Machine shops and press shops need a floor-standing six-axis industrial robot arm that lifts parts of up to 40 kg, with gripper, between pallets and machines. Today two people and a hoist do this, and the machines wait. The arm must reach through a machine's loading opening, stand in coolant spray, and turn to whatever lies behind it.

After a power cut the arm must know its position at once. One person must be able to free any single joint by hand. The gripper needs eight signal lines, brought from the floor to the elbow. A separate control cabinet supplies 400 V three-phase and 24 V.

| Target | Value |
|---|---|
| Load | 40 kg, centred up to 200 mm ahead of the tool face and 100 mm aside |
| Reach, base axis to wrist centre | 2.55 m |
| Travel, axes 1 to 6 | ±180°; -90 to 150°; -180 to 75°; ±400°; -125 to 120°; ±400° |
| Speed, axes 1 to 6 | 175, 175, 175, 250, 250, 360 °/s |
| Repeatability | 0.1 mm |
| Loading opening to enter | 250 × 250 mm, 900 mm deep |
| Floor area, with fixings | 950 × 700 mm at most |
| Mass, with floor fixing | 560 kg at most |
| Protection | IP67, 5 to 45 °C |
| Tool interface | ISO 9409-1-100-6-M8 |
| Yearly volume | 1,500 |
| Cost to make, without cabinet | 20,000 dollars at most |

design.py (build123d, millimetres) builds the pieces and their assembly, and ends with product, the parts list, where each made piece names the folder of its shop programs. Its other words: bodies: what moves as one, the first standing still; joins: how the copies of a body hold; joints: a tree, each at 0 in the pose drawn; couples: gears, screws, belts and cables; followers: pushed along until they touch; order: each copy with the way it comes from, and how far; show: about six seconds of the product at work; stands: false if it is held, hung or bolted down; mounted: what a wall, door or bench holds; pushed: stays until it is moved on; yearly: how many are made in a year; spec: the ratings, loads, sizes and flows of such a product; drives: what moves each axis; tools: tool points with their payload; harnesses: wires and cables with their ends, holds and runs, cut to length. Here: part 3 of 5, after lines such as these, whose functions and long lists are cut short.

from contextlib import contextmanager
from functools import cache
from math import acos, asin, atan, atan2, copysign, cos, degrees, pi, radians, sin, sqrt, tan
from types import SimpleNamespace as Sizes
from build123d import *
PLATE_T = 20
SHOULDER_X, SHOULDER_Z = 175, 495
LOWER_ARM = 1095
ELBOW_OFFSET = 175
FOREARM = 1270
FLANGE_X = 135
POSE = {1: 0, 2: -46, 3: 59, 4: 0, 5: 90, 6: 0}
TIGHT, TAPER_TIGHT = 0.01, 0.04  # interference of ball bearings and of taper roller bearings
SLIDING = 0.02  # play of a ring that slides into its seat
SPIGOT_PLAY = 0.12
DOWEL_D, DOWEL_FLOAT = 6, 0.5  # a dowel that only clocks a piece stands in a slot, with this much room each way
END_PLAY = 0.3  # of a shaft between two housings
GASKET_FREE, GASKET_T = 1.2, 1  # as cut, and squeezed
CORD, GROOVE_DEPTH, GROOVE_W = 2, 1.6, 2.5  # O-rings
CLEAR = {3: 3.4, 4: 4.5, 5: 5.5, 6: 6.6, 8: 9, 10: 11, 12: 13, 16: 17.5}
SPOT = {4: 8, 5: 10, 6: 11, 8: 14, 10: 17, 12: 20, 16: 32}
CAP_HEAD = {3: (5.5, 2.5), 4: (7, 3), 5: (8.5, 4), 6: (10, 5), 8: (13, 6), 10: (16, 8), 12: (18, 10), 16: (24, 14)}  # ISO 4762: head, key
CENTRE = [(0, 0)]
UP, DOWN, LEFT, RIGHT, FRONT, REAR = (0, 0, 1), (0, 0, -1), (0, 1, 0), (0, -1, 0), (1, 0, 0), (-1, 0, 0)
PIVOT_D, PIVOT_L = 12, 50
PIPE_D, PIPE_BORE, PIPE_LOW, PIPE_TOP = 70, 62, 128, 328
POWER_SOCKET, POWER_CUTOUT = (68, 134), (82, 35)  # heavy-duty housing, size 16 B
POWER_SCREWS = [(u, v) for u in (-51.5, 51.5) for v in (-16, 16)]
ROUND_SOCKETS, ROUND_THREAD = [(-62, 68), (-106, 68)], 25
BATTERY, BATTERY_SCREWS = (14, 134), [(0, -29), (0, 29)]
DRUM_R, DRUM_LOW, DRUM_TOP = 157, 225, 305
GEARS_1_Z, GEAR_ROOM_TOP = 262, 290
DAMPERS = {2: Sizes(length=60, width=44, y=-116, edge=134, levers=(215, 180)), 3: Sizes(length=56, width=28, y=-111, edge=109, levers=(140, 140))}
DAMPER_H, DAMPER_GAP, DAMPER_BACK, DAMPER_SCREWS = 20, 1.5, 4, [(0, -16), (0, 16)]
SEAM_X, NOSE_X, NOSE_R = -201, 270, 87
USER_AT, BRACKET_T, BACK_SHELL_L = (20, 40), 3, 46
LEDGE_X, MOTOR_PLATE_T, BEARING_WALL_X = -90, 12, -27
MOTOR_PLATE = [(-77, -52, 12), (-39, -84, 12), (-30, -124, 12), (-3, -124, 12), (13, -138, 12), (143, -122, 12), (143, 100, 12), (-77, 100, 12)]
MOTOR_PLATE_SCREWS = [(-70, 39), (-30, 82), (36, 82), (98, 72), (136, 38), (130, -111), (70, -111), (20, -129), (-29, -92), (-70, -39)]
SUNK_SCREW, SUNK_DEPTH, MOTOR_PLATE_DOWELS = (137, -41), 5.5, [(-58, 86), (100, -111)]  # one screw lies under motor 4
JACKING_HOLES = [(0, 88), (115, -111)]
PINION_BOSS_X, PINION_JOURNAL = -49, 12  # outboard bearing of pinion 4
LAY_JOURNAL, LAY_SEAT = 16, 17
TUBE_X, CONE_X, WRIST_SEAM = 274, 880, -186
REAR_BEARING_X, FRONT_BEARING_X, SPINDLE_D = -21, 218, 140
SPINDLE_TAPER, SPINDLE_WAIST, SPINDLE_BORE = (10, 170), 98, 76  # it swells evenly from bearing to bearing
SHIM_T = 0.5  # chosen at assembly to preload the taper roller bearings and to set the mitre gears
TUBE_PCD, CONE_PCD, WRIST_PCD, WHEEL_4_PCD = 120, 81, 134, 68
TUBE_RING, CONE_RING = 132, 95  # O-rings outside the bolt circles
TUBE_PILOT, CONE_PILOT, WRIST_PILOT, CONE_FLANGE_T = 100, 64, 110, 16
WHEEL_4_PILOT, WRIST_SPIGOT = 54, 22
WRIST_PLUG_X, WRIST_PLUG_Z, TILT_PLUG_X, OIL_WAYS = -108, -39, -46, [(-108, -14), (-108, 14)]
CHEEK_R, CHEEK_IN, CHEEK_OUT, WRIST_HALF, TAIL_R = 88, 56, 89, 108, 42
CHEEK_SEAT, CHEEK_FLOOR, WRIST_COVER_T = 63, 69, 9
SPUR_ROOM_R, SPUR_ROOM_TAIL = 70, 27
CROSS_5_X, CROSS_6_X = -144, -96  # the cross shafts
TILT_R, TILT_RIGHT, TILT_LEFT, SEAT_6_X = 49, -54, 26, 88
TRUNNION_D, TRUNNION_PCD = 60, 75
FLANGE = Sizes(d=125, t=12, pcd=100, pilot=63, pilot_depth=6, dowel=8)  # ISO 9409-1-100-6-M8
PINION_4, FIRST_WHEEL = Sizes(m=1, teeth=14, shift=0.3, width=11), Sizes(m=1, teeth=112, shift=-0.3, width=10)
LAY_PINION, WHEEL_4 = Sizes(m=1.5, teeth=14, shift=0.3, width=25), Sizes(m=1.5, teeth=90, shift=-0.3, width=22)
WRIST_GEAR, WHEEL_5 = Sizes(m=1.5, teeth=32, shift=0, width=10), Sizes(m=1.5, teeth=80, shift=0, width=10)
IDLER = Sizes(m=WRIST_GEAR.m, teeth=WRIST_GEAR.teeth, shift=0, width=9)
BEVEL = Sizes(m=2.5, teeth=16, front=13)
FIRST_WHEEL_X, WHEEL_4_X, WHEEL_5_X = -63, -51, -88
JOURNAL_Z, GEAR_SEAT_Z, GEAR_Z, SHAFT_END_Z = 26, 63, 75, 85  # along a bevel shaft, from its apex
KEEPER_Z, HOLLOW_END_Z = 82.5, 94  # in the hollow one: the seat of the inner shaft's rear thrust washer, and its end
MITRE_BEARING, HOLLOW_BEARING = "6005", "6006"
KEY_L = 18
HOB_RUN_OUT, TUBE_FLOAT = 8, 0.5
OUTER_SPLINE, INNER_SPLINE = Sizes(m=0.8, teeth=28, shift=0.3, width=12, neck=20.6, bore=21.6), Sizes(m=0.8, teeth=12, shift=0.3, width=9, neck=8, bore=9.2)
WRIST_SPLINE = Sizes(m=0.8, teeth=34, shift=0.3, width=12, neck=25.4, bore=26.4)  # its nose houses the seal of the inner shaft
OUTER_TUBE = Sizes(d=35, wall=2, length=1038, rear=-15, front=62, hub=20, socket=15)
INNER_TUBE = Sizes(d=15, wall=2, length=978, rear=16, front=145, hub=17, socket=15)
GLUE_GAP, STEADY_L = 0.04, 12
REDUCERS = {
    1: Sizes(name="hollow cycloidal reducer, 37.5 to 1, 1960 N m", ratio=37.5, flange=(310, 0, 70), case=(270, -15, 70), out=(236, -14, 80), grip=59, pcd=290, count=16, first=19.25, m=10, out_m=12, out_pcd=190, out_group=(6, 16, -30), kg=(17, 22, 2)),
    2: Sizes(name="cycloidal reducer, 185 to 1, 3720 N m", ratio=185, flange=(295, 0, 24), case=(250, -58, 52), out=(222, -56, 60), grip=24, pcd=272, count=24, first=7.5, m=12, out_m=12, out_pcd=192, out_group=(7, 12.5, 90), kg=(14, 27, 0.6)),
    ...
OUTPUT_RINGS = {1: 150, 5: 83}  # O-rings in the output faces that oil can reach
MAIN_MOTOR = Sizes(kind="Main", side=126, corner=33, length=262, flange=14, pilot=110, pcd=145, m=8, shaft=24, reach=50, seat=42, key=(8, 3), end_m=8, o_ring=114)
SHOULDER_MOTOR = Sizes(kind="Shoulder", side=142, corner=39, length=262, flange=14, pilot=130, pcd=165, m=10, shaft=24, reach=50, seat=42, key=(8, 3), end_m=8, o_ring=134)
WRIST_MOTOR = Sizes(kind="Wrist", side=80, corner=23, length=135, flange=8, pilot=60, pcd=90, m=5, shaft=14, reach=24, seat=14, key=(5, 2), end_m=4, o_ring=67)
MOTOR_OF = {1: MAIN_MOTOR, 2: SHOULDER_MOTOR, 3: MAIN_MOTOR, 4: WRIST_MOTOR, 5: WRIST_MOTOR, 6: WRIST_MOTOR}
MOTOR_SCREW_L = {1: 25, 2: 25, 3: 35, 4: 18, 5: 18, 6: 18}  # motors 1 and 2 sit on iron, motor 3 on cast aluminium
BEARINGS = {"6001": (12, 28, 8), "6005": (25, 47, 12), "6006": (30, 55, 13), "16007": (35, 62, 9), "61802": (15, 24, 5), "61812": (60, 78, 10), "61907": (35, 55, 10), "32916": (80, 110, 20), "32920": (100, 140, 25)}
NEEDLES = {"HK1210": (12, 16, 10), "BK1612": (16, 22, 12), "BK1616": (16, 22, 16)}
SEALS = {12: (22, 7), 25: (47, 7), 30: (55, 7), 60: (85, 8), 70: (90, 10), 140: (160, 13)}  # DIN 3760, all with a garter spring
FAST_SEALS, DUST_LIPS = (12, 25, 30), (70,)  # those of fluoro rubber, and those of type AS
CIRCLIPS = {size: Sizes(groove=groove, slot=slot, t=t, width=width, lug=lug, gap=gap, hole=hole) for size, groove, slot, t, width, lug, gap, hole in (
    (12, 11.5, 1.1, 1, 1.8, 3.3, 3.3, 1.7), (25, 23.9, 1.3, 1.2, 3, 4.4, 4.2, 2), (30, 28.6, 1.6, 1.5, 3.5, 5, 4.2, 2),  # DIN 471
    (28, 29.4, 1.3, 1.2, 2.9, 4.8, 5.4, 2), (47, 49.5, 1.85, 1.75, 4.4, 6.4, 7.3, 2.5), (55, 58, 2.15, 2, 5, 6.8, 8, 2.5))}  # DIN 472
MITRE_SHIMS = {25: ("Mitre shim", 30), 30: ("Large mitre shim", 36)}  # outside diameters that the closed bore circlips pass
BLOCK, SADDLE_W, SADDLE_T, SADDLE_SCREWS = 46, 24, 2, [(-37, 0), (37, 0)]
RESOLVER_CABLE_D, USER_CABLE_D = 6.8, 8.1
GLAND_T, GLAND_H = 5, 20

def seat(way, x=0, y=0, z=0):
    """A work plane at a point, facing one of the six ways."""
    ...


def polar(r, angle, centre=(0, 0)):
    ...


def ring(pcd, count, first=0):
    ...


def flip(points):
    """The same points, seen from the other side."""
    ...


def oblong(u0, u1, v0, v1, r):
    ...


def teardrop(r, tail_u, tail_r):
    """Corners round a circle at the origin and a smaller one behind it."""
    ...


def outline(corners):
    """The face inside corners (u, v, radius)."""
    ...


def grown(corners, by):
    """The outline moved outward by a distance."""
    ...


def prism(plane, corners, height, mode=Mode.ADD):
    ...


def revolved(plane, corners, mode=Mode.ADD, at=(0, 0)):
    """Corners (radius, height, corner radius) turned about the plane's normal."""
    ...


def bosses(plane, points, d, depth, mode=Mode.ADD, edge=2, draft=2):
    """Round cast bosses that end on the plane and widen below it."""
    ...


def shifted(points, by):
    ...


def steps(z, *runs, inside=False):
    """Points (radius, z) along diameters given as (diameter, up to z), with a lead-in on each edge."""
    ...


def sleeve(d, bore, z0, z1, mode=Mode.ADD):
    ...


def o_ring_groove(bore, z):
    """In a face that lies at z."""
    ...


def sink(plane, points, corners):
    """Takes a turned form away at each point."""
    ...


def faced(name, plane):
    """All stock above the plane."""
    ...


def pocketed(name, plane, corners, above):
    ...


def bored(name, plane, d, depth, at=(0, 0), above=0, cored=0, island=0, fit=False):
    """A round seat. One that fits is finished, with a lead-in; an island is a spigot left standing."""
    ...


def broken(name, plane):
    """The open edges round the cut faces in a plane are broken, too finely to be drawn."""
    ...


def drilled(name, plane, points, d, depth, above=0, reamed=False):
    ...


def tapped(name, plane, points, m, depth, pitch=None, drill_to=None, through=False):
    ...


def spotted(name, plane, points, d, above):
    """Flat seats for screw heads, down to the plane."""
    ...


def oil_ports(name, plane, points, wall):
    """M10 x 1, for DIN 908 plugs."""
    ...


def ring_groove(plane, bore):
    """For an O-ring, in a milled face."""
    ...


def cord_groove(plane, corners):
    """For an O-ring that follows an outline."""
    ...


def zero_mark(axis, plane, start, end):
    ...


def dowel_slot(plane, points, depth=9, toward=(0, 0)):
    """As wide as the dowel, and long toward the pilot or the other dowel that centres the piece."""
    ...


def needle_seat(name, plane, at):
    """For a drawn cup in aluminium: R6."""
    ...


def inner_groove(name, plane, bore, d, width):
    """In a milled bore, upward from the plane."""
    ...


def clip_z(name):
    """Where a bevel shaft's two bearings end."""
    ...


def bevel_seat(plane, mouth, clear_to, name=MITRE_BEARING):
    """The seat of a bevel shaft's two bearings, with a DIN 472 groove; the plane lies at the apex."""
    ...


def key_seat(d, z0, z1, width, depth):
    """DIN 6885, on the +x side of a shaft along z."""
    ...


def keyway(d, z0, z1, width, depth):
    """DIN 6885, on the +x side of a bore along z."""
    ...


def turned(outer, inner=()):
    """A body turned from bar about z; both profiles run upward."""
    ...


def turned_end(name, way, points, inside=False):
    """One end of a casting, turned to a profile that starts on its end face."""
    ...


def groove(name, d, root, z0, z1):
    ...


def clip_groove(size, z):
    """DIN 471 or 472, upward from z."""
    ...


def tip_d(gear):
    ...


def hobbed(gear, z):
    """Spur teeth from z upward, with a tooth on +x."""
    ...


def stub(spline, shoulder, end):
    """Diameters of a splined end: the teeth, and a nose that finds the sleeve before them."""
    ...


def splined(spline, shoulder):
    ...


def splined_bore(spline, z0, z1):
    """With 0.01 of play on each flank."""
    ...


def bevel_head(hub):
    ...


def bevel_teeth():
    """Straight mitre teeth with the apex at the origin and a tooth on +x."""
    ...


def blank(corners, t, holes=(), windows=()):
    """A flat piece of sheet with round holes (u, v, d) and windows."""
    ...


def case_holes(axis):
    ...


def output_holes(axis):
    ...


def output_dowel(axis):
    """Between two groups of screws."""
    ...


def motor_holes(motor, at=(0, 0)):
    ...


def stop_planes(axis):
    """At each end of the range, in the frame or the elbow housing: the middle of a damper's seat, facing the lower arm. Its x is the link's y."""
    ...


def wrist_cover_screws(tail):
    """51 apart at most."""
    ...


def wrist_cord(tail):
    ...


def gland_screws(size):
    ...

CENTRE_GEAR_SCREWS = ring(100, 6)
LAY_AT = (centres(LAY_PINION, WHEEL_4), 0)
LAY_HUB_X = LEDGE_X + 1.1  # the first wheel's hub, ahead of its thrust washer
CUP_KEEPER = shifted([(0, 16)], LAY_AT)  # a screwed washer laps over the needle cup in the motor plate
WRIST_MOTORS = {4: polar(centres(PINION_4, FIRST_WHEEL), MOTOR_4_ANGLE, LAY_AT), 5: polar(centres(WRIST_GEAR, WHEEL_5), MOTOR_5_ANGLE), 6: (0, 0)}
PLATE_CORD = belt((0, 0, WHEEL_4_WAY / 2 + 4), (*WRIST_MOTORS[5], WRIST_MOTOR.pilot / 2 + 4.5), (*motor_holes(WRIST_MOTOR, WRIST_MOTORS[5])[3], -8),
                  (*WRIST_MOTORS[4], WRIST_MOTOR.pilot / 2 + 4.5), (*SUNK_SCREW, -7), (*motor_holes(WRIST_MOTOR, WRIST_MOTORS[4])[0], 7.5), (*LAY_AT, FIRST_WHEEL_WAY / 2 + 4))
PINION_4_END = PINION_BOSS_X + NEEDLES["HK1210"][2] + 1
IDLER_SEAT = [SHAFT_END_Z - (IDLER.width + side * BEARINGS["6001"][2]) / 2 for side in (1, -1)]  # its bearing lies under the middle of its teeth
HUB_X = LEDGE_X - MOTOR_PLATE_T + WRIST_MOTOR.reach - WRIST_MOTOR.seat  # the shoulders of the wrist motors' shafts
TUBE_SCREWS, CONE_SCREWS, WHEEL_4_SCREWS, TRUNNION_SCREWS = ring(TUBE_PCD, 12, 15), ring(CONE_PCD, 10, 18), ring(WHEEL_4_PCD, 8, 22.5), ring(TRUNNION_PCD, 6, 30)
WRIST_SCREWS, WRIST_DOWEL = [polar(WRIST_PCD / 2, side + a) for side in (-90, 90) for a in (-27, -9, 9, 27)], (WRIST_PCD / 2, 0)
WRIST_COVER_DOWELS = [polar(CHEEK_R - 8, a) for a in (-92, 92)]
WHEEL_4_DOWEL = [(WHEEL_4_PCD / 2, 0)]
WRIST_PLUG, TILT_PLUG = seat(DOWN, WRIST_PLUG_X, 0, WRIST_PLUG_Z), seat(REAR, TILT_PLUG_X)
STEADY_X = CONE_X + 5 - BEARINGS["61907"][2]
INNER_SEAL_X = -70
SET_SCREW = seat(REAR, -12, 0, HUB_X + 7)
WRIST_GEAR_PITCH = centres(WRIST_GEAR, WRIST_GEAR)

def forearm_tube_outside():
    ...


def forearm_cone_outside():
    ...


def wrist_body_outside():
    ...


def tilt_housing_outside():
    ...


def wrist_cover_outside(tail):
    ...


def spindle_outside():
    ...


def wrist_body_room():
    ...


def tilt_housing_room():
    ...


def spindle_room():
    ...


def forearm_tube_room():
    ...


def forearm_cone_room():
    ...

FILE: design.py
def make_motor_plate():  # z = 0 is the motors' side
    top = seat(UP, z=MOTOR_PLATE_T)
    with BuildPart() as plate:
        blank(MOTOR_PLATE, MOTOR_PLATE_T)
        for axis, at in WRIST_MOTORS.items():
            bored(f"pilot of motor {axis}", top, WRIST_MOTOR.pilot, MOTOR_PLATE_T + 0.5, at, fit=True)
        bored("seat of wheel 5's bearing", top, BEARINGS["16007"][1] + SLIDING, 8, cored=WRIST_MOTOR.pilot, fit=True)
        needle_seat("BK1612", top, LAY_AT)
        tapped("keeper of that bearing", seat(DOWN), flip(CUP_KEEPER), 4, 8)
        cord_groove(top, PLATE_CORD)
        spotted("head of the sunk screw", seat(DOWN, z=SUNK_DEPTH), flip([SUNK_SCREW]), 9, SUNK_DEPTH)
        drilled("sunk screw", top, [SUNK_SCREW], CLEAR[5], MOTOR_PLATE_T + 0.5)
        tapped("jacking screws", top, JACKING_HOLES, 6, MOTOR_PLATE_T, through=True)
        tapped("motors' screws", top, [p for at in WRIST_MOTORS.values() for p in motor_holes(WRIST_MOTOR, at)], WRIST_MOTOR.m, MOTOR_PLATE_T, through=True)
        drilled("screws to the housing", top, MOTOR_PLATE_SCREWS, CLEAR[6], MOTOR_PLATE_T + 0.5)
        drilled("dowel", top, MOTOR_PLATE_DOWELS[:1], DOWEL_D, 8.5, reamed=True)
        dowel_slot(top, MOTOR_PLATE_DOWELS[1:], 8.5, MOTOR_PLATE_DOWELS[0])
    return plate.part


def hub_keyway():
    """Slotted into the blind bore that sits on a wrist motor's shaft, up to a cross hole for the chips."""
    end = HUB_X + WRIST_MOTOR.seat - 2.5
    drilled("run-out of the keyway", seat(FRONT, 12, 0, end), CENTRE, 5.5, 6.5)
    keyway(WRIST_MOTOR.shaft, HUB_X, end, 5, 2.3)

def make_pinion_4():  # it slides onto the motor's keyed shaft, a screw through it holds it, and its nose runs in a needle bearing
    floor, end = HUB_X + WRIST_MOTOR.seat, PINION_4_END
    with BuildPart() as gear:
        turned([*steps(HUB_X, (24, floor))[:-1], *steps(floor + 3, (tip_d(PINION_4), FIRST_WHEEL_X + PINION_4.width), (PINION_JOURNAL, end))[1:]], steps(HUB_X, (WRIST_MOTOR.shaft, floor), (0, end), inside=True))
        groove("run-out of the hob", tip_d(PINION_4), 12, floor + 4, FIRST_WHEEL_X)
        drilled("screw to the motor", seat(UP, z=end), CENTRE, CLEAR[4], end - floor + 1)
        hub_keyway()
        hobbed(PINION_4, FIRST_WHEEL_X)
    return gear.part


def make_first_wheel():
    end = FIRST_WHEEL_X + FIRST_WHEEL.width
    with BuildPart() as gear:
        turned(steps(LAY_HUB_X, (29, FIRST_WHEEL_X), (tip_d(FIRST_WHEEL), end)), steps(LAY_HUB_X, (LAY_SEAT, end), inside=True))
        keyway(LAY_SEAT, LAY_HUB_X, end, 5, 2.3)
        hobbed(FIRST_WHEEL, FIRST_WHEEL_X)
    return gear.part


def make_layshaft():
    teeth, (rear, front) = FIRST_WHEEL_X + FIRST_WHEEL.width, (NEEDLES[name][2] - 1.5 for name in ("BK1612", "BK1616"))
    with BuildPart() as shaft:
        turned(steps(LAY_HUB_X - rear, (LAY_JOURNAL, LAY_HUB_X + 0.5), (LAY_SEAT + 0.02, teeth), (tip_d(LAY_PINION), teeth + LAY_PINION.width), (LAY_JOURNAL, teeth + LAY_PINION.width + front)))
        key_seat(LAY_SEAT, LAY_HUB_X + 6, LAY_HUB_X + 6 + KEY_L, 5, 3)
        hobbed(LAY_PINION, teeth)
    return shaft.part


def make_wheel_4():
    heads, end = seat(DOWN, z=WHEEL_4_X + 7), REAR_BEARING_X + 4
    with BuildPart() as gear:
        turned(steps(WHEEL_4_X, (tip_d(WHEEL_4), WHEEL_4_X + WHEEL_4.width), (88, REAR_BEARING_X), (WHEEL_4_PILOT - 0.01, end)),
               steps(WHEEL_4_X, (47 - TIGHT, WHEEL_4_X + 15), (42, end - 8), (SEALS[25][0], end), inside=True))
        spotted("screw heads", heads, WHEEL_4_SCREWS, SPOT[6], 7)
        drilled("screws to the spindle", heads, WHEEL_4_SCREWS, CLEAR[6], 24)
        dowel_slot(seat(UP, z=REAR_BEARING_X), WHEEL_4_DOWEL)
        hobbed(WHEEL_4, WHEEL_4_X)
    return gear.part


def make_wheel_5():
    with BuildPart() as gear:
        turned(steps(LEDGE_X - 8, (35 + TIGHT, LEDGE_X + 1), (42, WHEEL_5_X), (tip_d(WHEEL_5), WHEEL_5_X + WHEEL_5.width), (36, -66), (30, WHEEL_4_X + 3 - END_PLAY), (25 - SLIDING, OUTER_TUBE.rear), *stub(OUTER_SPLINE, OUTER_TUBE.rear, 12)),
               steps(LEDGE_X - 8, (27, INNER_SEAL_X - 1), (SEALS[12][0], INNER_SEAL_X + SEALS[12][1]), (14, 12), inside=True))
        hobbed(WHEEL_5, WHEEL_5_X)
        splined(OUTER_SPLINE, OUTER_TUBE.rear)
    return gear.part


def make_coupling_6():  # it slides onto the motor's keyed shaft, and a set screw holds it
    with BuildPart() as coupling:
        turned(steps(HUB_X, (24, HUB_X + 19), (12, INNER_TUBE.rear), *stub(INNER_SPLINE, INNER_TUBE.rear, 39)), steps(HUB_X, (WRIST_MOTOR.shaft, HUB_X + WRIST_MOTOR.seat + 1), (0, 39), inside=True))
        hub_keyway()
        tapped("set screw", SET_SCREW, CENTRE, 4, 5, through=True)
        splined(INNER_SPLINE, INNER_TUBE.rear)
    return coupling.part


def drive_tube(tube):  # ground outside, for the bearings that are bonded to it
    with BuildPart() as shaft:
        sleeve(tube.d - GLUE_GAP, tube.d - 2 * tube.wall, 0, tube.length)
    return shaft.part


def make_outer_drive_tube():
    return drive_tube(OUTER_TUBE)


def make_inner_drive_tube():
    return drive_tube(INNER_TUBE)


def spline_sleeve(tube, spline):  # welded to a drive tube's end; its mouth, at z = 0, is a funnel
    end, r = tube.hub + tube.socket, spline.bore / 2
    with BuildPart() as hub:
        turned(steps(0, (tube.d + 4, end)), [(r + 1, 0), (r, 1.7), *steps(0, (2 * r, tube.hub), (tube.d, end), inside=True)[2:]])
        splined_bore(spline, 0, tube.hub)
    return hub.part


def make_outer_spline_sleeve():
    return spline_sleeve(OUTER_TUBE, OUTER_SPLINE)


def make_wrist_spline_sleeve():
    return spline_sleeve(OUTER_TUBE, WRIST_SPLINE)


def make_inner_spline_sleeve():
    return spline_sleeve(INNER_TUBE, INNER_SPLINE)


def make_steady_bush():  # carries a bearing of the inner tube, and sits on an O-ring in the outer one
    bore, (_, d, width) = OUTER_TUBE.d - 2 * OUTER_TUBE.wall, BEARINGS["61802"]
    with BuildPart() as bush:
        turned(steps(0, (bore - 0.4, STEADY_L)), steps(0, (d - TIGHT, width + 0.5), (d - 2, STEADY_L), inside=True))
        groove("O-ring groove", bore - 0.4, bore - 2 * GROOVE_DEPTH, 7, 7 + GROOVE_W)
    return bush.part


def make_spindle():
    start, shoulder = REAR_BEARING_X, FRONT_BEARING_X + BEARINGS["32920"][2]
    rear_seat = [*steps(start, (80 + TAPER_TIGHT, 0))[:2], ((80 + TAPER_TIGHT) / 2, SPINDLE_TAPER[0] - 3), (40.3, SPINDLE_TAPER[0])]
    waist = [(SPINDLE_WAIST / 2, SPINDLE_TAPER[1]), (SPINDLE_WAIST / 2, FRONT_BEARING_X - 10)]
    front_seat = steps(FRONT_BEARING_X - 4, (100 + TAPER_TIGHT, shoulder), (106, TUBE_X - 20), (SPINDLE_D, TUBE_X))[1:-2]
    with BuildPart() as spindle:
        add(spindle_outside())
        add(spindle_room(), mode=Mode.SUBTRACT)
        turned_end("seal track", 1, steps(TUBE_X - 26, (SPINDLE_D, TUBE_X))[:0:-1])
        turned_end("seat of the forearm tube", 1, steps(TUBE_X - 6, (TUBE_PILOT, TUBE_X - GROOVE_DEPTH), (TUBE_PILOT + 2 * GROOVE_W, TUBE_X), inside=True)[:0:-1], inside=True)
        turned_end("bearing seats", -1, [*rear_seat, *waist, *front_seat])
        turned_end("seat of the wheel", -1, steps(start, (WHEEL_4_PILOT + 2 * GROOVE_W, start + GROOVE_DEPTH), (WHEEL_4_PILOT, start + 6), inside=True)[:-1], inside=True)
        drilled("screws to the forearm tube", seat(UP, z=TUBE_X), TUBE_SCREWS, CLEAR[8], 21)
        dowel_slot(seat(UP, z=TUBE_X), [(TUBE_PCD / 2, 0)])
        tapped("screws of the wheel", seat(DOWN, z=start), WHEEL_4_SCREWS, 6, 16)
        drilled("dowel of the wheel", seat(DOWN, z=start), WHEEL_4_DOWEL, DOWEL_D, 8, reamed=True)
    return spindle.part


def make_forearm_tube():
    rear, front = seat(DOWN, z=TUBE_X), seat(UP, z=CONE_X)
    with BuildPart() as tube:
        add(forearm_tube_outside())
        add(forearm_tube_room(), mode=Mode.SUBTRACT)
        for end, pilot, rim, screws, pcd, seal in ((rear, TUBE_PILOT, 176, TUBE_SCREWS, TUBE_PCD, TUBE_RING), (front, CONE_PILOT, 120, CONE_SCREWS, CONE_PCD, CONE_RING)):
            faced("end of the spigot", end.offset(5))
            bored("spigot and joint face", end, rim, 0, above=5, island=pilot - SPIGOT_PLAY)
            ring_groove(end, seal)
            tapped("screws of the joint", end, screws, 8, 22.5, drill_to=25)
            drilled("dowel", end, [(pcd / 2, 0)], DOWEL_D, 8, reamed=True)
        bored("seat of the drive tubes' bearing", front.offset(5), BEARINGS["61907"][1] + SLIDING, BEARINGS["61907"][2] + 2, cored=48, fit=True)
        inner_groove("groove of the O-ring that keeps it from creeping", seat(UP, z=STEADY_X + 3), BEARINGS["61907"][1], 58, GROOVE_W)
        zero_mark(4, rear, (0, NOSE_R - 10), (0, NOSE_R))
    return tube.part


def make_forearm_cone():
    end = FOREARM + WRIST_SEAM
    with BuildPart() as cone:
        add(forearm_cone_outside())
        add(forearm_cone_room(), mode=Mode.SUBTRACT)
        turned_end("seat on the tube", -1, steps(CONE_X, (CONE_PILOT, CONE_X + CONE_FLANGE_T + 12), inside=True)[:-1], inside=True)
        groove("face under the washers", CONE_PILOT, 98, CONE_X + CONE_FLANGE_T, CONE_X + CONE_FLANGE_T + 4)
        turned_end("seat of the wrist", 1, steps(end - 34, (WRIST_PILOT, end - GROOVE_DEPTH), (WRIST_PILOT + 2 * GROOVE_W, end), inside=True)[:0:-1], inside=True)
        drilled("screws to the tube", seat(DOWN, z=CONE_X), CONE_SCREWS, CLEAR[8], CONE_FLANGE_T + 1)
        dowel_slot(seat(DOWN, z=CONE_X), [(CONE_PCD / 2, 0)])
        tapped("screws of the wrist", seat(UP, z=end), WRIST_SCREWS, 8, 18)
        drilled("dowel of the wrist", seat(UP, z=end), [WRIST_DOWEL], DOWEL_D, 8, reamed=True)
        broken("joint face", seat(DOWN, z=CONE_X))
        broken("joint face", seat(UP, z=end))
    return cone.part


# ==== Made pieces: wrist

def make_wrist_body():
    joint = seat(REAR, WRIST_SEAM)
    with BuildPart() as body:
        add(wrist_body_outside())
        add(wrist_body_room(), mode=Mode.SUBTRACT)
        faced("end of the spigot", joint.offset(WRIST_SPIGOT))
        bored("spigot and joint face", joint, 200, 0, above=WRIST_SPIGOT, island=WRIST_PILOT - SPIGOT_PLAY)
        bevel_seat(seat(REAR, CROSS_5_X), CROSS_5_X - WRIST_SEAM + WRIST_SPIGOT, CROSS_5_X - CROSS_6_X, HOLLOW_BEARING)
        drilled("screws to the forearm", joint, WRIST_SCREWS, CLEAR[8], 26)
        dowel_slot(joint, [WRIST_DOWEL])
        broken("joint face", joint)
        for way, tail in ((LEFT, CROSS_5_X), (RIGHT, CROSS_6_X)):
            middle = seat(way)
            faced("face of the cover", middle.offset(CHEEK_OUT))
            pocketed("room for the spur gears", middle.offset(CHEEK_FLOOR), teardrop(SPUR_ROOM_R, tail, SPUR_ROOM_TAIL), CHEEK_OUT - CHEEK_FLOOR)
            bevel_seat(seat(way, tail), CHEEK_FLOOR, 4)
            tapped("screws of the cover", middle.offset(CHEEK_OUT), wrist_cover_screws(tail), 4, 9.5)
            drilled("dowels of the cover", middle.offset(CHEEK_OUT), WRIST_COVER_DOWELS, DOWEL_D, 11, reamed=True)
            broken("face of the cover", middle.offset(CHEEK_OUT))
        for way, flange, pilot, screws in ((LEFT, REDUCERS[5].flange[0] + 3, REDUCERS[5].case[0], case_holes(5)), (RIGHT, 90, TRUNNION_D, TRUNNION_SCREWS)):
            bored("flange seat on axis 5", seat(way).offset(CHEEK_FLOOR), flange, CHEEK_FLOOR - CHEEK_SEAT)
            bored("bore on axis 5", seat(way).offset(CHEEK_SEAT), pilot, CHEEK_SEAT - CHEEK_IN + 1, fit=True)
            tapped("screws on axis 5", seat(way).offset(CHEEK_SEAT), screws, 5, CHEEK_SEAT - CHEEK_IN, through=True)
        spotted("screw heads", seat(FRONT, WRIST_SEAM + 25), WRIST_SCREWS, SPOT[8], 40)
        drilled("oil ways to the mitre gears", seat(LEFT, y=CHEEK_FLOOR), OIL_WAYS, 8, CHEEK_FLOOR - 12)
        oil_ports("oil plug of the mitre gears", WRIST_PLUG, CENTRE, 19)
        zero_mark(5, seat(FRONT, CHEEK_R), (CHEEK_IN - 3, 0), (CHEEK_IN + 12, 0))
    return body.part


def make_tilt_housing():
    left, right, nose = seat(LEFT, y=TILT_LEFT + 3), seat(RIGHT, y=TILT_RIGHT), seat(FRONT, SEAT_6_X)
    with BuildPart() as tilt:
        add(tilt_housing_outside())
        add(tilt_housing_room(), mode=Mode.SUBTRACT)
        bored("right face", right, 2 * TILT_R + 4, 0, above=5)
        bored("seat of the seal", right, SEALS[60][0], 9, fit=True)
        bored("seat of the support bearing", right.offset(-9), BEARINGS["61812"][1] - 2 * TIGHT, 11, fit=True)
        bored("room for the trunnion", right.offset(-20), TRUNNION_D + 10, 4)
        bored("room for its end", right.offset(-24), TRUNNION_D + 2, 8)
        bored("room for the bevel gears", right.offset(-32), 46, 49)
        bored("room for reducer 5", left, REDUCERS[5].case[0] + 4, 0, above=16)
        bored("seat of reducer 5", left, REDUCERS[5].out[0], 3, fit=True)
        tapped("screws of reducer 5", left.offset(-3), output_holes(5), 8, 12.5, drill_to=14.5)
        dowel_slot(left.offset(-3), flip(output_dowel(5)))
        faced("face of reducer 6", nose)
        bored("seat of reducer 6", nose, REDUCERS[6].case[0], 21, fit=True)
        bevel_seat(seat(FRONT), SEAT_6_X - 21, 8)
        tapped("screws of reducer 6", nose, case_holes(6), 5, 10)
        zero_mark("5 and 6", nose, (47, 0), (55, 0))
        oil_ports("oil plug of the mitre gears", TILT_PLUG, CENTRE, 26)
    return tilt.part


def make_trunnion():  # ground to slide into the support bearing, whose inner ring stands still under the load and floats: reducer 5 locates the axis
    with BuildPart() as trunnion:
        turned(steps(JOURNAL_Z - 2, (TRUNNION_D - SLIDING, CHEEK_SEAT), (88, CHEEK_FLOOR)), steps(JOURNAL_Z - 2, (44.5, JOURNAL_Z), (47, CHEEK_FLOOR), inside=True))
        clip_groove(47, clip_z(MITRE_BEARING))
        groove("O-ring groove", TRUNNION_D - SLIDING, TRUNNION_D - 2 * GROOVE_DEPTH, CHEEK_IN + 2, CHEEK_IN + 2 + GROOVE_W)
        drilled("screws", seat(UP, z=CHEEK_FLOOR), TRUNNION_SCREWS, CLEAR[5], 7)
    return trunnion.part


def make_bevel_shaft():
    with BuildPart() as shaft:
        turned([*bevel_head(30), *steps(0, (30, JOURNAL_Z - SHIM_T), (25 + TIGHT, clip_z(MITRE_BEARING) + 4.5), (20, GEAR_SEAT_Z), (13.98, SHAFT_END_Z - 0.5))[2:]])
        clip_groove(25, clip_z(MITRE_BEARING) + SHIM_T)
        key_seat(14, GEAR_SEAT_Z + 1.5, GEAR_SEAT_Z + 1.5 + KEY_L, 5, 3)
        tapped("end screw", seat(UP, z=SHAFT_END_Z - 0.5), [(0, 0)], 4, 10)
        bevel_teeth()
    return shaft.part


def make_hollow_bevel_shaft():
    d, (_, cup, width), (seal, seal_width) = BEARINGS[HOLLOW_BEARING][0], NEEDLES["HK1210"], SEALS[12]
    with BuildPart() as shaft:
        turned([*bevel_head(33.5), *steps(0, (33.5, JOURNAL_Z - SHIM_T), (d + TIGHT, OUTER_TUBE.front), *stub(WRIST_SPLINE, OUTER_TUBE.front, HOLLOW_END_Z))[2:]],
               steps(BEVEL.front, (cup, BEVEL.front + width), (13, KEEPER_Z - width), (cup, KEEPER_Z), (20.4, HOLLOW_END_Z - seal_width - 0.5), (seal, HOLLOW_END_Z), inside=True))
        clip_groove(d, clip_z(HOLLOW_BEARING) + SHIM_T)
        splined(WRIST_SPLINE, OUTER_TUBE.front)
        bevel_teeth()
    return shaft.part


def make_long_bevel_shaft():
    with BuildPart() as shaft:
        turned([*bevel_head(19), *steps(0, (19, 60), (12, INNER_TUBE.front), *stub(INNER_SPLINE, INNER_TUBE.front, 168))[2:]])
        clip_groove(12, CROSS_6_X - CROSS_5_X + KEEPER_Z + 1)
        splined(INNER_SPLINE, INNER_TUBE.front)
        bevel_teeth()
    return shaft.part


def keyed_gear(hub_z):
    with BuildPart() as gear:
        turned(steps(hub_z, (26, GEAR_Z), (tip_d(WRIST_GEAR), SHAFT_END_Z)), steps(hub_z, (14, SHAFT_END_Z), inside=True))
        keyway(14, hub_z, SHAFT_END_Z, 5, 2.3)
        hobbed(WRIST_GEAR, GEAR_Z)
    return gear.part


def make_wrist_gear():
    return keyed_gear(GEAR_SEAT_Z)


def make_pinion_5():
    return keyed_gear(SHAFT_END_Z - WRIST_MOTOR.seat)


def make_idler_gear():  # its bearing lies between a lip and a circlip
    teeth, end = SHAFT_END_Z - IDLER.width, CHEEK_OUT - 1
    with BuildPart() as gear:
        turned(steps(GEAR_Z, (38, teeth), (tip_d(IDLER), SHAFT_END_Z), (38, end)), steps(GEAR_Z, (24, IDLER_SEAT[0]), (28 - TIGHT, end), inside=True))
        clip_groove(28, IDLER_SEAT[1])
        hobbed(IDLER, teeth)
    return gear.part


def make_idler_pin():  # the bearing lies between a shoulder and a circlip
    with BuildPart() as pin:
        turned(steps(IDLER_SEAT[0] - 3, (12 + TIGHT, IDLER_SEAT[1]), (16.5, CHEEK_OUT - 2), (20, CHEEK_OUT), (16.05, CHEEK_OUT + 10)))
        clip_groove(12, IDLER_SEAT[0] - CIRCLIPS[12].slot)
    return pin.part


def idlers(tail):
    return [(-WRIST_GEAR_PITCH * k, 0) for k in range(1, round(-tail / WRIST_GEAR_PITCH))]


def wrist_cover(tail):  # it seats metal to metal, over an O-ring
    inside, heads = seat(DOWN), seat(UP, z=4)
    with BuildPart() as cover:
        add(wrist_cover_outside(tail))
        faced("joint face", inside)
        cord_groove(inside, wrist_cord(tail))
        spotted("room for the gears' screws", inside.offset(-3), [(0, 0), (tail, 0)], 20, 3)
        drilled("idler pins", inside, idlers(tail), 16, 10.5, reamed=True)
        drilled("dowel", inside, WRIST_COVER_DOWELS[:1], DOWEL_D, 5.5, reamed=True)
        dowel_slot(inside, WRIST_COVER_DOWELS[1:], 5.5, WRIST_COVER_DOWELS[0])
        spotted("screw heads", heads, wrist_cover_screws(tail), SPOT[4], 12)
        drilled("screws", inside, wrist_cover_screws(tail), CLEAR[4], 5)
        oil_ports("oil plug", seat(UP, z=WRIST_HALF - CHEEK_OUT - 3.5), [(0, 0)], 14)
    return cover.part


def make_left_wrist_cover():
    return wrist_cover(CROSS_5_X)


def make_right_wrist_cover():
    return wrist_cover(CROSS_6_X)


def make_tool_flange():  # ISO 9409-1-100-6-M8
    output, face = SEAT_6_X + REDUCERS[6].out[2], seat(UP, z=FLANGE_X)
    with BuildPart() as flange:
        turned(steps(output - 3, (78, FLANGE_X - FLANGE.t), (FLANGE.d, FLANGE_X)),
               steps(output - 3, (REDUCERS[6].out[0], output), (25, FLANGE_X - FLANGE.pilot_depth), (FLANGE.pilot, FLANGE_X), inside=True))
        spotted("screw heads", seat(UP, z=output + 9), output_holes(6), SPOT[6], 8)
        drilled("screws to the reducer", seat(UP, z=output + 9), output_holes(6), CLEAR[6], 10)
        tapped("tool's screws", face, ring(FLANGE.pcd, 6, 0), 8, FLANGE.t, through=True)
        drilled("tool's dowel", face, [polar(FLANGE.pcd / 2, 90)], FLANGE.dowel, FLANGE.t + 1, reamed=True)
        dowel_slot(seat(DOWN, z=output), output_dowel(6))
        zero_mark(6, face, (FLANGE.d / 2 - 4, 0), (FLANGE.d / 2 + 3, 0))
    return flange.part


# ==== Bought pieces
# Reducers, motors, sockets, buttons and plugs come with seals of their own, which are not drawn

def hex_socket(z, across, depth):
    prism(Plane.XY.offset(z - depth), ring(across / cos(radians(30)), 6), depth, Mode.SUBTRACT)


def shank(m, length):
    return [(0, -length), (m / 2 - m / 10, -length), (m / 2, m / 10 - length), (m / 2, 0)]


def make_screw(m, length):  # ISO 4762
    head, key = CAP_HEAD[m]
    with BuildPart() as screw:
        revolved(Plane.XY, [*shank(m, length), (head / 2, 0), (head / 2, 0.9 * m), (head / 2 - 0.1 * m, m), (0, m)])
        hex_socket(m, key, 0.55 * m)
    return screw.part


def make_set_screw():  # ISO 4026, M4 x 5
    with BuildPart() as screw:
        revolved(Plane.XY, [*shank(4, 5), (0, 0)])
        hex_socket(0, 2, 2)
    return screw.part


def make_anchor():  # it goes 125 into the concrete, and is drawn only down to the floor
    with BuildPart() as anchor:
        revolved(Plane.XY, [(0, -PLATE_T), (8, -PLATE_T), (8, 0), (15, 0), (15, 3), (8, 3), (8, 20, 1), (0, 20)])
        prism(Plane.XY.offset(3), ring(27.7, 6), 13)
    return anchor.part


def make_ring(d, bore, width):
    with BuildPart() as washer:
        sleeve(d, bore, 0, width)
    return washer.part


def make_dowel(d, length):
    with BuildPart() as dowel:
        revolved(Plane.XY, [(0, 0), *steps(0, (d, length)), (0, length)])
    return dowel.part


def make_pivot_pin():  # ISO 8735, with a thread to draw it by
    with BuildPart() as pin:
        add(make_dowel(PIVOT_D + 2 * TIGHT, PIVOT_L))
        sleeve(6, 0, PIVOT_L - 12, PIVOT_L, Mode.SUBTRACT)
    return pin.part


def make_bearing_ring(name, outer):  # the row of balls is drawn as a full ring, with the outer one
    bore, d, width = BEARINGS[name]
    wall, gap = 0.16 * (d - bore), 0.05 * outer
    race = [(bore / 2 + share * wall + gap, z * width) for share, z in ((1, 0.25), (0.6, 0.4), (0.6, 0.6), (1, 0.75))]
    r = race[0][0]
    half = [(r, 0.3), (d / 2 - wall, 0.3), (d / 2 - wall, 0), (d / 2, 0, 0.5)] if outer else [(r, 0), (bore / 2, 0, 0.5)]
    with BuildPart() as bearing:
        revolved(Plane.XY, [*half[::-1], *race, *((u, width - v, *rest) for u, v, *rest in half)])
    return bearing.part


def make_taper_ring(name, outer):  # the cone's large end lies on z = 0
    bore, d, width = BEARINGS[name]
    with BuildPart() as bearing:
        if outer:
            revolved(Plane.XY, [(d / 2 - 2, 4), (d / 2, 4, 0.5), (d / 2, width, 1), (d / 2 - 6, width)])
        else:
            revolved(Plane.XY, [(bore / 2, 0, 1), (bore / 2 + 8, 0), (bore / 2 + 8, 3), (d / 2 - 2.05, 4), (d / 2 - 6.05, width), (bore / 2, width, 0.5)])
    return bearing.part


def make_needle_cup(name):  # its open end lies on z = 0
    bore, d, width = NEEDLES[name]
    with BuildPart() as cup:
        sleeve(d + 2 * TIGHT, 0, 0, width)
        sleeve(bore + 0.02, 0, 0, width - 1.5, Mode.SUBTRACT)
    return cup.part


def make_seal(bore):  # the lip faces +z; the rim is oversize
    d, width = SEALS[bore]
    r, h = bore / 2, (d + 0.08 - bore) / 2
    dust_lip = [(0, 0.08), (0, 0.02)] * (bore in DUST_LIPS)
    with BuildPart() as seal:
        revolved(Plane.XY, [(r + a * h, b * width) for a, b in ((0.93, 0), (1, 0.1), (1, 0.9), (0.93, 1), (0.72, 1), (0.72, 0.28), (0.36, 0.28), (0.36, 0.95), (0.23, 0.95), (0, 0.72), (0.2, 0.28), *dust_lip, (0.2, 0))])
    return seal.part


def make_v_ring():  # V-70A, stretched from a bore of 63 as it is fitted: its lip runs on z = 0
    with BuildPart() as v_ring:
        revolved(Plane.XY, shifted([(0, 3), (4.6, 0), (5, 0.6), (1.6, 3.6), (5, 4.2), (3.6, 9), (0, 9)], (PIPE_D / 2 - 0.04, 0)))
    return v_ring.part


def make_laid_o_ring(corners):
    path = outline(corners).outer_wire()
    with BuildPart() as o_ring:
        with BuildSketch(Plane(path @ 0, x_dir=UP, z_dir=path % 0)):
            Circle(CORD / 2)
        sweep(path=path)
    return o_ring.part


def make_o_ring(bore):
    with BuildPart() as o_ring:
        Torus((bore + CORD) / 2, CORD / 2)
    return o_ring.part


def make_circlip(size):  # as it sits in its groove, with its gap toward +x
    clip = CIRCLIPS[size]
    r, out = clip.groove / 2, copysign(1, size - clip.groove)
    lug_r, lug_at = clip.lug / 2 + 0.2, r + out * (clip.lug / 2 - 0.2)
    angle = degrees(asin((clip.gap / 2 + lug_r) / lug_at))
    with BuildPart() as circlip:
        with BuildSketch():
            Circle(r)
            with Locations((-out * clip.width / 5, 0)):
                Circle(r + out * 0.8 * clip.width, mode=Mode.ADD if out > 0 else Mode.SUBTRACT)
            add(outline([(0, 0), polar(size, -angle), polar(size, angle)]), mode=Mode.SUBTRACT)
            with Locations(polar(lug_at, -angle), polar(lug_at, angle)):
                Circle(lug_r)
                Circle(clip.hole / 2, mode=Mode.SUBTRACT)
            Circle(r, mode=Mode.SUBTRACT if out > 0 else Mode.INTERSECT)
        extrude(amount=clip.t)
    return circlip.part


def make_key(width, length):  # DIN 6885 A; along z, standing on x = 0
    with BuildPart() as key:
        prism(seat(FRONT), oblong(-width / 2, width / 2, 0, length, width / 2), width)
    return key.part


def make_screw_plug(m, length, collar):  # DIN 908
    with BuildPart() as plug:
        revolved(Plane.XY, [*shank(m, length), (collar / 2, 0), (collar / 2, 3, 0.5), (0, 3)])
        hex_socket(3, m / 2, m / 2)
    return plug.part


def make_damper(axis):  # the screws bear on its steel back, which is drawn as one with it
    size = DAMPERS[axis]
    with BuildPart() as damper:
        prism(Plane.XY, oblong(-size.width / 2, size.width / 2, -size.length / 2, size.length / 2, 4), DAMPER_H)
        fillet(damper.edges().group_by(Axis.Z)[-1], 2)
        sink(Plane.XY, DAMPER_SCREWS, [(0, 0), (CLEAR[6] / 2, 0), (CLEAR[6] / 2, DAMPER_BACK), (SPOT[6] / 2, DAMPER_BACK), (SPOT[6] / 2, DAMPER_H), (0, DAMPER_H)])
    return damper.part


def octagon(side, corner):
    a, b = side / 2, side / 2 - corner
    return [(u, v, 4) for u, v in ((a, -b), (a, b), (b, a), (-b, a), (-a, b), (-a, -b), (-b, -a), (b, -a))]


def motor_sockets(motor):
    """Mouths of the power and the resolver socket, which face +x."""
    if motor is not WRIST_MOTOR:
        return [(motor.side / 2 + 14, 0, z - motor.length) for z in (30, 62)]
    return [(motor.side / 2 + 10, -31, z - motor.length) for z in (62, 34)]


def make_motor_case(motor):  # the flange lies on z = 0, the shaft points to +z
    end, bore = -motor.length, 0.32 * motor.side
    with BuildPart() as case:
        prism(Plane.XY.offset(-motor.flange), octagon(motor.side, 4), motor.flange)
        for z0, z1, less in ((0.7, 0.04, 1.5), (0.96, 0.7, 0), (0.97, 0.95, 1.5), (1, 0.965, 0.3)):  # stator, brake housing, seam, lid
            prism(Plane.XY.offset(z0 * end), grown(octagon(motor.side, motor.corner), -less), (z1 - z0) * end)
        revolved(Plane.XY, [(0, 0), (motor.pilot / 2 - 0.01, 0), (motor.pilot / 2 - 0.01, 3.5, 0.5), (0, 3.5)])
        for (x, y, z), d in zip(motor_sockets(motor), (26, 20)):
            if motor is not WRIST_MOTOR:
                bosses(seat(FRONT, x, y, z), [(0, 0)], d, 16, edge=0.5, draft=0)
            else:
                prism(seat(FRONT, x - 12, y, z), oblong(-7, 20, -10, 10, 1), 12)
        if motor is MAIN_MOTOR:  # screw under the lid's rim
            bosses(seat(REAR, -motor.side / 2 - 2, -24, 0.945 * end), CENTRE, 7, 3, edge=1, draft=0)
        if motor is SHOULDER_MOTOR:  # lid of the winding's terminals
            lid = seat(FRONT, motor.side / 2 - 2, 0, 0.45 * end)
            prism(lid, oblong(-28, 28, -62, 62, 4), 3)
            bosses(lid.offset(5), [corner[:2] for corner in oblong(-22, 22, -56, 56, 0)], 7, 2, edge=1, draft=0)
        o_ring_groove(motor.o_ring, 0)
        sink(Plane.XY, motor_holes(motor), oblong(0, CLEAR[motor.m] / 2, -motor.flange, 0, 0))
        sink(Plane.XY, [(0, 0)], [(0, 4), (motor.shaft / 2 + 3.05, 4), (motor.shaft / 2 + 3.05, 0.1 * end), (0.26 * motor.side, 0.1 * end), (0.26 * motor.side, 0.62 * end),
                                  (motor.shaft / 2 + 0.05, 0.62 * end), (motor.shaft / 2 + 0.05, 0.7 * end), (bore, 0.7 * end), (bore, 0.96 * end), (0, 0.96 * end)])
    return case.part


def make_motor_rotor(motor):
    end, r, (key, rise) = -motor.length, motor.shaft / 2, motor.key
    with BuildPart() as rotor:
        revolved(Plane.XY, [(0, 0.94 * end), (r, 0.94 * end), (r, 0.6 * end), (0.25 * motor.side, 0.6 * end), (0.25 * motor.side, 0.12 * end), (r + 3, 0.12 * end),
                            (r + 3, motor.reach - motor.seat), (r - 0.01, motor.reach - motor.seat), (r - 0.01, motor.reach - 0.5, 0.5), (0, motor.reach - 0.5)])
        prism(seat(FRONT, r - 2), oblong(0.01 - key / 2, key / 2 - 0.01, motor.reach - motor.seat + 1.5, motor.reach - 2, key / 2 - 0.1), rise + 2)
        sink(Plane.XY.offset(motor.reach), [(0, 0)], oblong(0, motor.end_m / 2, -3 * motor.end_m, 0, 0))
    return rotor.part


def make_motor_insert(motor, start, end):
    """The brake or the resolver, at shares of the motor's length."""
    with BuildPart() as insert:
        sleeve(0.64 * motor.side, motor.shaft + 0.6, -end * motor.length, -start * motor.length)
    return insert.part


def make_reducer_case(axis):
    unit = REDUCERS[axis]
    (flange, f0, f1), (d, z0, z1) = unit.flange, unit.case
    with BuildPart() as case:
        revolved(Plane.XY, oblong(unit.out[0] / 2 + 0.05, d / 2 - 0.01, z0, z1 - 0.01 * (z1 == f1), 0.5))
        revolved(Plane.XY, [(d / 2 - 2, f0), (flange / 2, f0, 0.5), (flange / 2, f1, 0.5), (d / 2 - 2, f1)])
        sleeve(d, d - 2 * GROOVE_DEPTH, o_ring_z(axis) - GROOVE_W / 2, o_ring_z(axis) + GROOVE_W / 2, Mode.SUBTRACT)
        if axis == 1:  # carrier of the input's bearing
            sleeve(d - 10, 116.1, z0 - 5, z0)
        head = [(SPOT[unit.m] / 2, f0 + unit.grip), (SPOT[unit.m] / 2, f1)] if unit.grip < f1 - f0 else []
        sink(Plane.XY, case_holes(axis), [(0, f0), (CLEAR[unit.m] / 2, f0), (CLEAR[unit.m] / 2, f0 + unit.grip), *head, (0, f1)])
    return case.part


def o_ring_z(axis):
    return 3.5 if axis == 5 else -7

def make_reducer_output(axis):
    unit = REDUCERS[axis]
    d, z0, z1 = unit.out
    with BuildPart() as output:
        revolved(Plane.XY, [(0, z0), (d / 2 - 0.01, z0), (d / 2 - 0.01, z1, 0.5), (0, z1)])
        bore, to = {1: (116, z1), 2: (42, 30), 3: (42, 30), 5: (20, z1 - 6), 6: (26, z1 - 14)}[axis]
        sleeve(bore + 0.1, 0, z0, to, Mode.SUBTRACT)
        if axis in OUTPUT_RINGS:
            o_ring_groove(OUTPUT_RINGS[axis], z1)
        sink(Plane.XY, output_dowel(axis), oblong(0, DOWEL_D / 2, z1 - 8, z1, 0))
        if axis == 5:  # it keeps the input's collar, and is screwed through from its back
            sleeve(30, 0, z0, CHEEK_SEAT - GEAR_SEAT_Z + 1, Mode.SUBTRACT)
            sleeve(28.1, 0, 3.95, 12.05, Mode.SUBTRACT)
            sink(Plane.XY, output_holes(axis), [(0, z0), (SPOT[8] / 2, z0), (SPOT[8] / 2, 2.5), (CLEAR[8] / 2, 2.5), (CLEAR[8] / 2, z1), (0, z1)])
        else:
            sink(Plane.XY, output_holes(axis), oblong(0, unit.out_m / 2, z1 - 2.2 * unit.out_m, z1, 0))
    return output.part


def make_reducer_input(axis):
    with BuildPart() as shaft:
        if axis == 1:
            face = DRUM_LOW - GEARS_1_Z
            sleeve(116, PIPE_D + 4, face, 70)
            sleeve(83.98, PIPE_D + 4, face - 8, face)
            sink(Plane.XY, CENTRE_GEAR_SCREWS, oblong(0, 3, face, face + 16, 0))
        elif axis == 5:
            sleeve(20, 0, CHEEK_SEAT - GEAR_SEAT_Z, REDUCERS[5].out[2] - 6.1)
            sleeve(28, 0, 4, 12)
            sleeve(13.98, 4, CHEEK_SEAT - SHAFT_END_Z + 0.5, CHEEK_SEAT - GEAR_SEAT_Z)
            prism(seat(FRONT, 5), oblong(-2.49, 2.49, CHEEK_SEAT - SHAFT_END_Z + 2.5, CHEEK_SEAT - GEAR_SEAT_Z - 1.5, 2.4), 4)
        else:  # keyed on the shaft that drives it
            d, z0, z1, bore, depth, key, rise = (26, GEAR_SEAT_Z - SEAT_6_X, 10.9, 14, SHAFT_END_Z - GEAR_SEAT_Z + 1, 5, 2.3) if axis == 6 else (42, -92, 29, 24, MAIN_MOTOR.seat, 8, 3.3)
            sleeve(d, 0, z0, z1)
            sleeve(bore, 0, z0, z0 + depth, Mode.SUBTRACT)
            prism(Plane.XY.offset(z0), oblong(0, bore / 2 + rise, -key / 2, key / 2, 0), depth, Mode.SUBTRACT)
            if axis != 6:
                sink(Plane.XY, [(0, 0)], [(0, z0), (CLEAR[8] / 2, z0), (CLEAR[8] / 2, 12), (SPOT[8] / 2, 12), (SPOT[8] / 2, z1), (0, z1)])
    return shaft.part


def make_cable_block(bore):
    with BuildPart() as block:
        prism(seat(RIGHT, y=SADDLE_W / 2), oblong(-BLOCK / 2, BLOCK / 2, 0, BLOCK - 1, 3), SADDLE_W)
        for y in (SADDLE_W / 2 + 2, -SADDLE_W / 2):  # lips beside the saddle
            prism(seat(RIGHT, y=y), oblong(-BLOCK / 2 - 1.5, BLOCK / 2 + 1.5, 0, BLOCK + 0.5, 4), 2)
        sink(seat(RIGHT), [(0, (BLOCK - 1) / 2)], oblong(0, bore / 2, -SADDLE_W, SADDLE_W, 0))
    return block.part


def make_cable_gland(size):  # its two halves close on the insert and squeeze it; they are drawn as one
    r, lip = size.insert / 2, size.insert / 2 - 2
    with BuildPart() as gland:
        revolved(Plane.XY, [(lip, 0), (size.flange / 2, 0), (size.flange / 2, GLAND_T, 1), (size.body / 2, GLAND_T), (size.body / 2 - 1, GLAND_H, 3),
                            (lip, GLAND_H), (lip, GLAND_H - 2), (r, GLAND_H - 2), (r, 2), (lip, 2)])
        o_ring_groove(size.o_ring, 0)
        sink(Plane.XY, gland_screws(size), oblong(0, CLEAR[5] / 2, 0, GLAND_T, 0))
    return gland.part


def make_gland_insert(size):
    with BuildPart() as insert:
        sleeve(size.insert, 0, 2, GLAND_H - 2)
        for at, d in zip(ring(size.circle, len(size.cables)) + CENTRE, size.cables + size.centre):
            sink(Plane.XY, [at], oblong(0, d / 2, 0, GLAND_H, 0))
    return insert.part


def make_back_shell():  # it screws onto the socket in place of the lock nut, seals its back and grips the cable's jacket
    r, end = ROUND_THREAD / 2, BACK_SHELL_L
    with BuildPart() as shell:
        revolved(Plane.XY, [(0, 0), (r + 2, 0), (r + 2, end - 18, 2), (9, end - 14), (9, end, 3), (0, end)])
        for z, across in ((0, 30), (end - 12, 20)):
            prism(Plane.XY.offset(z), ring(across / cos(radians(30)), 6), 7)
        sink(Plane.XY, CENTRE, [(0, 0), (r, 0), (r, 13), (r - 1.5, 13), (r - 1.5, end - 20), (USER_CABLE_D / 2, end - 15), (USER_CABLE_D / 2, end), (0, end)])
    return shell.part


def make_edge_bush():
    r = PIPE_BORE / 2
    barbs = [corner for z in (8, 12, 16) for corner in ((r - 0.5, z), (r + 0.4, z), (r - 0.5, z + 3))]
    with BuildPart() as bush:
        revolved(Plane.XY, [(r - 4, -3, 4), (r + 3, -3, 1), (r + 3, 0), (r - 0.5, 0), *barbs, (r - 4, 19, 2)])
    return bush.part


def make_tie_mount():  # the tie goes under a bridge beside the screw
    with BuildPart() as mount:
        prism(Plane.XY, oblong(-7, 7, -8, 22, 3), 3)
        prism(Plane.XY, oblong(-7, 7, 6, 22, 3), 10)
        prism(Plane.XY.offset(3), oblong(-8, 8, 9.5, 18.5, 0), 3.5, Mode.SUBTRACT)
        sink(Plane.XY, CENTRE, oblong(0, CLEAR[5] / 2, 0, 3, 0))
    return mount.part


def make_power_socket():
    w, h = POWER_CUTOUT
    with BuildPart() as socket:
        prism(Plane.XY, oblong(-56.5, 56.5, -21.5, 21.5, 3), 4)
        prism(Plane.XY, oblong(-46.5, 46.5, -21, 21, 4), 24)
        prism(Plane.XY.offset(-14), oblong(1 - w / 2, w / 2 - 1, 1 - h / 2, h / 2 - 1, 4), 14)
        prism(Plane.XY.offset(6), oblong(-41, 41, -17.5, 17.5, 2), 18, Mode.SUBTRACT)
        sink(Plane.XY, POWER_SCREWS, oblong(0, CLEAR[4] / 2, 0, 4, 0))
        with Locations((0, 0, 10)), GridLocations(8, 7, 8, 4):
            Cylinder(1.25, 8)
    return socket.part


def make_round_socket():
    with BuildPart() as socket:
        revolved(Plane.XY, [(0, -14), (ROUND_THREAD / 2, -14), (ROUND_THREAD / 2, 0), (18, 0), (18, 4, 1), (14, 4), (14, 20, 1), (11, 20), (11, 8), (0, 8)])
        with Locations((0, 0, 12)), PolarLocations(7, 8):
            Cylinder(0.6, 8)
    return socket.part


def make_nut(across, bore, height):
    with BuildPart() as nut:
        prism(Plane.XY, ring(across / cos(radians(30)), 6), height)
        sleeve(bore, 0, 0, height, Mode.SUBTRACT)
    return nut.part


def make_button():
    with BuildPart() as button:
        revolved(Plane.XY, [(0, -18), (5, -18), (5, -12), (6, -12), (6, 0), (7, 0), (7, 1.5, 0.8), (4.6, 1.5), (4.6, 1), (4.4, 1), (4.4, 1.8), (0, 1.8)])
    return button.part


def make_battery():
    with BuildPart() as battery:
        prism(Plane.XY, oblong(-8, 8, -33, 33, 3), 2)
        prism(Plane.XY, oblong(-9, 9, -25, 25, 3), 32)
        sink(Plane.XY, BATTERY_SCREWS, oblong(0, CLEAR[3] / 2, 0, 2, 0))
    return battery.part


# ==== Assembly
# Screws of the joints are grade 12.9, tightened as 8.8 where they go into aluminium (M8: 17 kN, M6: 9 kN).
# There they bite about two diameters or more: those of motor 3 strip at 37 kN, those of the motor plate at 17.
# Those in shaft ends, and those whose hole runs through into oil or the wet base, have a locking and sealing coat (DIN 267-27)

BASE = Pos(0, 0, PLATE_T) * Rot(0, 0, 90)
FRAME = BASE * Rot(0, 0, POSE[1])
ARM = FRAME * Pos(SHOULDER_X, 0, SHOULDER_Z) * Rot(0, POSE[2], 0)
HOUSE = ARM * Pos(0, 0, LOWER_ARM) * Rot(0, POSE[3], 0) * Pos(0, 0, ELBOW_OFFSET)
FORE = HOUSE * Rot(POSE[4], 0, 0) * seat(FRONT).location
WRIST = HOUSE * Rot(POSE[4], 0, 0) * Pos(FOREARM, 0, 0)
TILT = WRIST * Rot(0, POSE[5], 0)
TOOL = TILT * Rot(POSE[6], 0, 0) * seat(FRONT).location

PLACES, BODIES, JOINS, ORDER, HINGES = {}, {"base": []}, [], [], {}
BENCH = [ORDER]


def on(frame, plane, at=(0, 0), z=0, turn=0):
    return frame * plane.location * Pos(*at, z) * Rot(0, 0, turn)


def point(frame, *xyz):
    return [round(v, 3) for v in (frame * Pos(*xyz)).position]


def way(frame, direction=UP):
    return [round(v, 6) for v in (frame * Pos(*direction)).position - frame.position]


def put(piece, body, *places):
    names = [f"{piece}-{len(PLACES.get(piece, [])) + k + 1}" for k in range(len(places))]
    PLACES.setdefault(piece, []).extend(places)
    BODIES.setdefault(body, []).extend(names)
    return names


def step(names, frame, direction=UP, travel=60):
    BENCH[-1].append({"put": names, "from": way(frame, direction), "travel": travel})
    return names


def first_from(frame, direction, travel=200):
    """What the last step puts in is first brought to its axis from the side."""
    last = BENCH[-1][-1]
    last["path"] = [[last["travel"] * v for v in last.pop("from")], [travel * v for v in way(frame, direction)]]
    del last["travel"]


def fit(piece, body, place, direction=UP, travel=60):
    return step(put(piece, body, place), place, direction, travel)[0]


def fit_all(piece, body, place, points, direction=UP, travel=60):
    return step(put(piece, body, *(place * Pos(*at) for at in points)), place, direction, travel)


def screws(m, length, body, place, points=((0, 0),), z=0, beyond=12):
    return fit_all(f"Screw M{m}x{length}", body, place * Pos(0, 0, z), points, travel=length + beyond)


def o_ring(bore, body, face):
    """In its groove under a face."""
    fit(f"O-ring {bore}", body, face * Pos(0, 0, -GROOVE_DEPTH / 2), travel=70)


def gasket(piece, body, face, direction=UP, travel=60):
    fit(piece, body, face * Pos(0, 0, (GASKET_T - GASKET_FREE) / 2), direction, travel)


def press(*pair):  # keys, dowels and the outer rings in the wrist are drawn at nominal size: their own tolerances and the seats' give the fit
    JOINS.append([*pair, "press"])


def dowels(body, place, points, into, sunk=8):
    for dowel in fit_all("Dowel", body, place * Pos(0, 0, -sunk), points):
        press(dowel, into)


@contextmanager
def bench(name):
    """What is built aside, to go in as one."""
    BENCH.append([])
    yield
    ORDER.append({"group": name, "steps": BENCH.pop()})


def turns(body, carrier, place):
    HINGES[body] = {"name": body, "type": "hinge", "on": carrier, "moves": body, "at": point(place, 0, 0, 0), "axis": way(place)}


def bearing(name, place, inner, outer, direction=UP, travel=70):
    """inner, outer: the body of each ring, and the copy that it is pressed to, or None where it slides."""
    rings = put(f"Bearing {name} inner", inner[0], place) + put(f"Bearing {name} outer", outer[0], place)
    for part, (_, mate) in zip(rings, (inner, outer)):
        if mate:
            press(part, mate)
    return step(rings, place, direction, travel)


def meshed(turn, gear, toward, mate):
    """How a gear is turned so that it meshes with one turned by so much; toward: from that one to it."""
    return toward + 180 + 180 / mate.teeth - (turn - toward) * gear.teeth / mate.teeth


def reducer(axis, place, case_body, output_body, input_body=None, input_turn=0, output=None):
    output = output or place
    face = output * Pos(0, 0, REDUCERS[axis].out[2])
    parts = put(f"Reducer {axis} case", case_body, place) + put(f"Reducer {axis} output", output_body, output)
    step(parts + (put(f"Reducer {axis} input", input_body, place * Rot(0, 0, input_turn)) if input_body else []), place)
    fit(f"O-ring {REDUCERS[axis].case[0] - 3}", case_body, place * Pos(0, 0, o_ring_z(axis)), UP if axis == 5 else DOWN, 80)
    if axis in OUTPUT_RINGS:
        o_ring(OUTPUT_RINGS[axis], output_body, face)
    dowels(output_body, face, output_dowel(axis), parts[1])


MOTORS = {}


@contextmanager
def motor(axis, body, place, rotor_turn=0):
    """A motor gets its gear on the bench, and is then screwed on."""
    size = MOTOR_OF[axis]
    shaft = place * Rot(0, 0, rotor_turn)
    with bench(f"motor {axis}"):
        parts = [put(f"{size.kind} motor {part}", body, place)[0] for part in ("case", "brake", "resolver")] + put(f"{size.kind} motor rotor", f"rotor {axis}", shaft)
        step(parts, place)
        o_ring(size.o_ring, body, place)
        yield shaft
    step([f"@motor {axis}"], place, DOWN, 200)
    screws(size.m, MOTOR_SCREW_L[axis], body, on(place, seat(DOWN, z=-size.flange)), motor_holes(size))
    turns(f"rotor {axis}", body, place)
    MOTORS[axis] = Sizes(case=parts[0], rotor=parts[-1], place=place, size=size)


def end_screw(body, place):
    fit("End washer M4", body, place * Pos(0, 0, SHAFT_END_Z), travel=20)
    screws(4, 10, body, place, z=SHAFT_END_Z + 1.5)


def drive_start(tube):
    return tube.rear + TUBE_FLOAT + tube.hub


def weld_sleeves(name, body, tube, front):
    for kind, place in ((name, Pos(0, 0, drive_start(tube) - tube.hub)), (front, Pos(0, 0, drive_start(tube) + tube.length + tube.hub) * OVER)):
        JOINS.append([fit(f"{kind} spline sleeve", body, FORE * place, DOWN), f"{name} drive tube-1", "weld"])


def bevel_cartridge(body, carrier, housing, place, piece="Bevel shaft", size=MITRE_BEARING):
    """A bevel shaft with its inner shim, two bearings and key."""
    bore, _, width = BEARINGS[size]
    shaft = fit(piece, body, place)
    fit(MITRE_SHIMS[bore][0], body, place * Pos(0, 0, JOURNAL_Z - SHIM_T), travel=75)
    for z in (JOURNAL_Z, JOURNAL_Z + width):
        bearing(size, place * Pos(0, 0, z), (body, shaft), (carrier, housing), travel=75)
    if piece == "Bevel shaft":
        press(fit("Key", body, place * Pos(4, 0, GEAR_SEAT_Z + 1.5), FRONT, 20), shaft)
    turns(body, carrier, place)
    return shaft


def seat_cartridge(body, carrier, place, size=MITRE_BEARING):
    """The bore's circlip goes in while the shaft is bare. The mesh is set by the two shims, whose sum stays the same."""
    (bore, d, _), behind = BEARINGS[size], place * Pos(0, 0, clip_z(size))
    step([f"@{body}"], place, travel=130)
    fit(f"Circlip {d}", carrier, behind * Pos(0, 0, 0.05), travel=90)
    fit(MITRE_SHIMS[bore][0], body, behind, travel=90)
    fit(f"Circlip {bore}", body, behind * Pos(0, 0, SHIM_T + 0.05), travel=90)


def dampers(axis, body, frame):
    for stop in stop_planes(axis):
        fit(f"Damper {axis}", body, on(frame, stop), REAR)
        screws(6, 12, body, on(frame, stop), DAMPER_SCREWS, DAMPER_BACK, beyond=20)
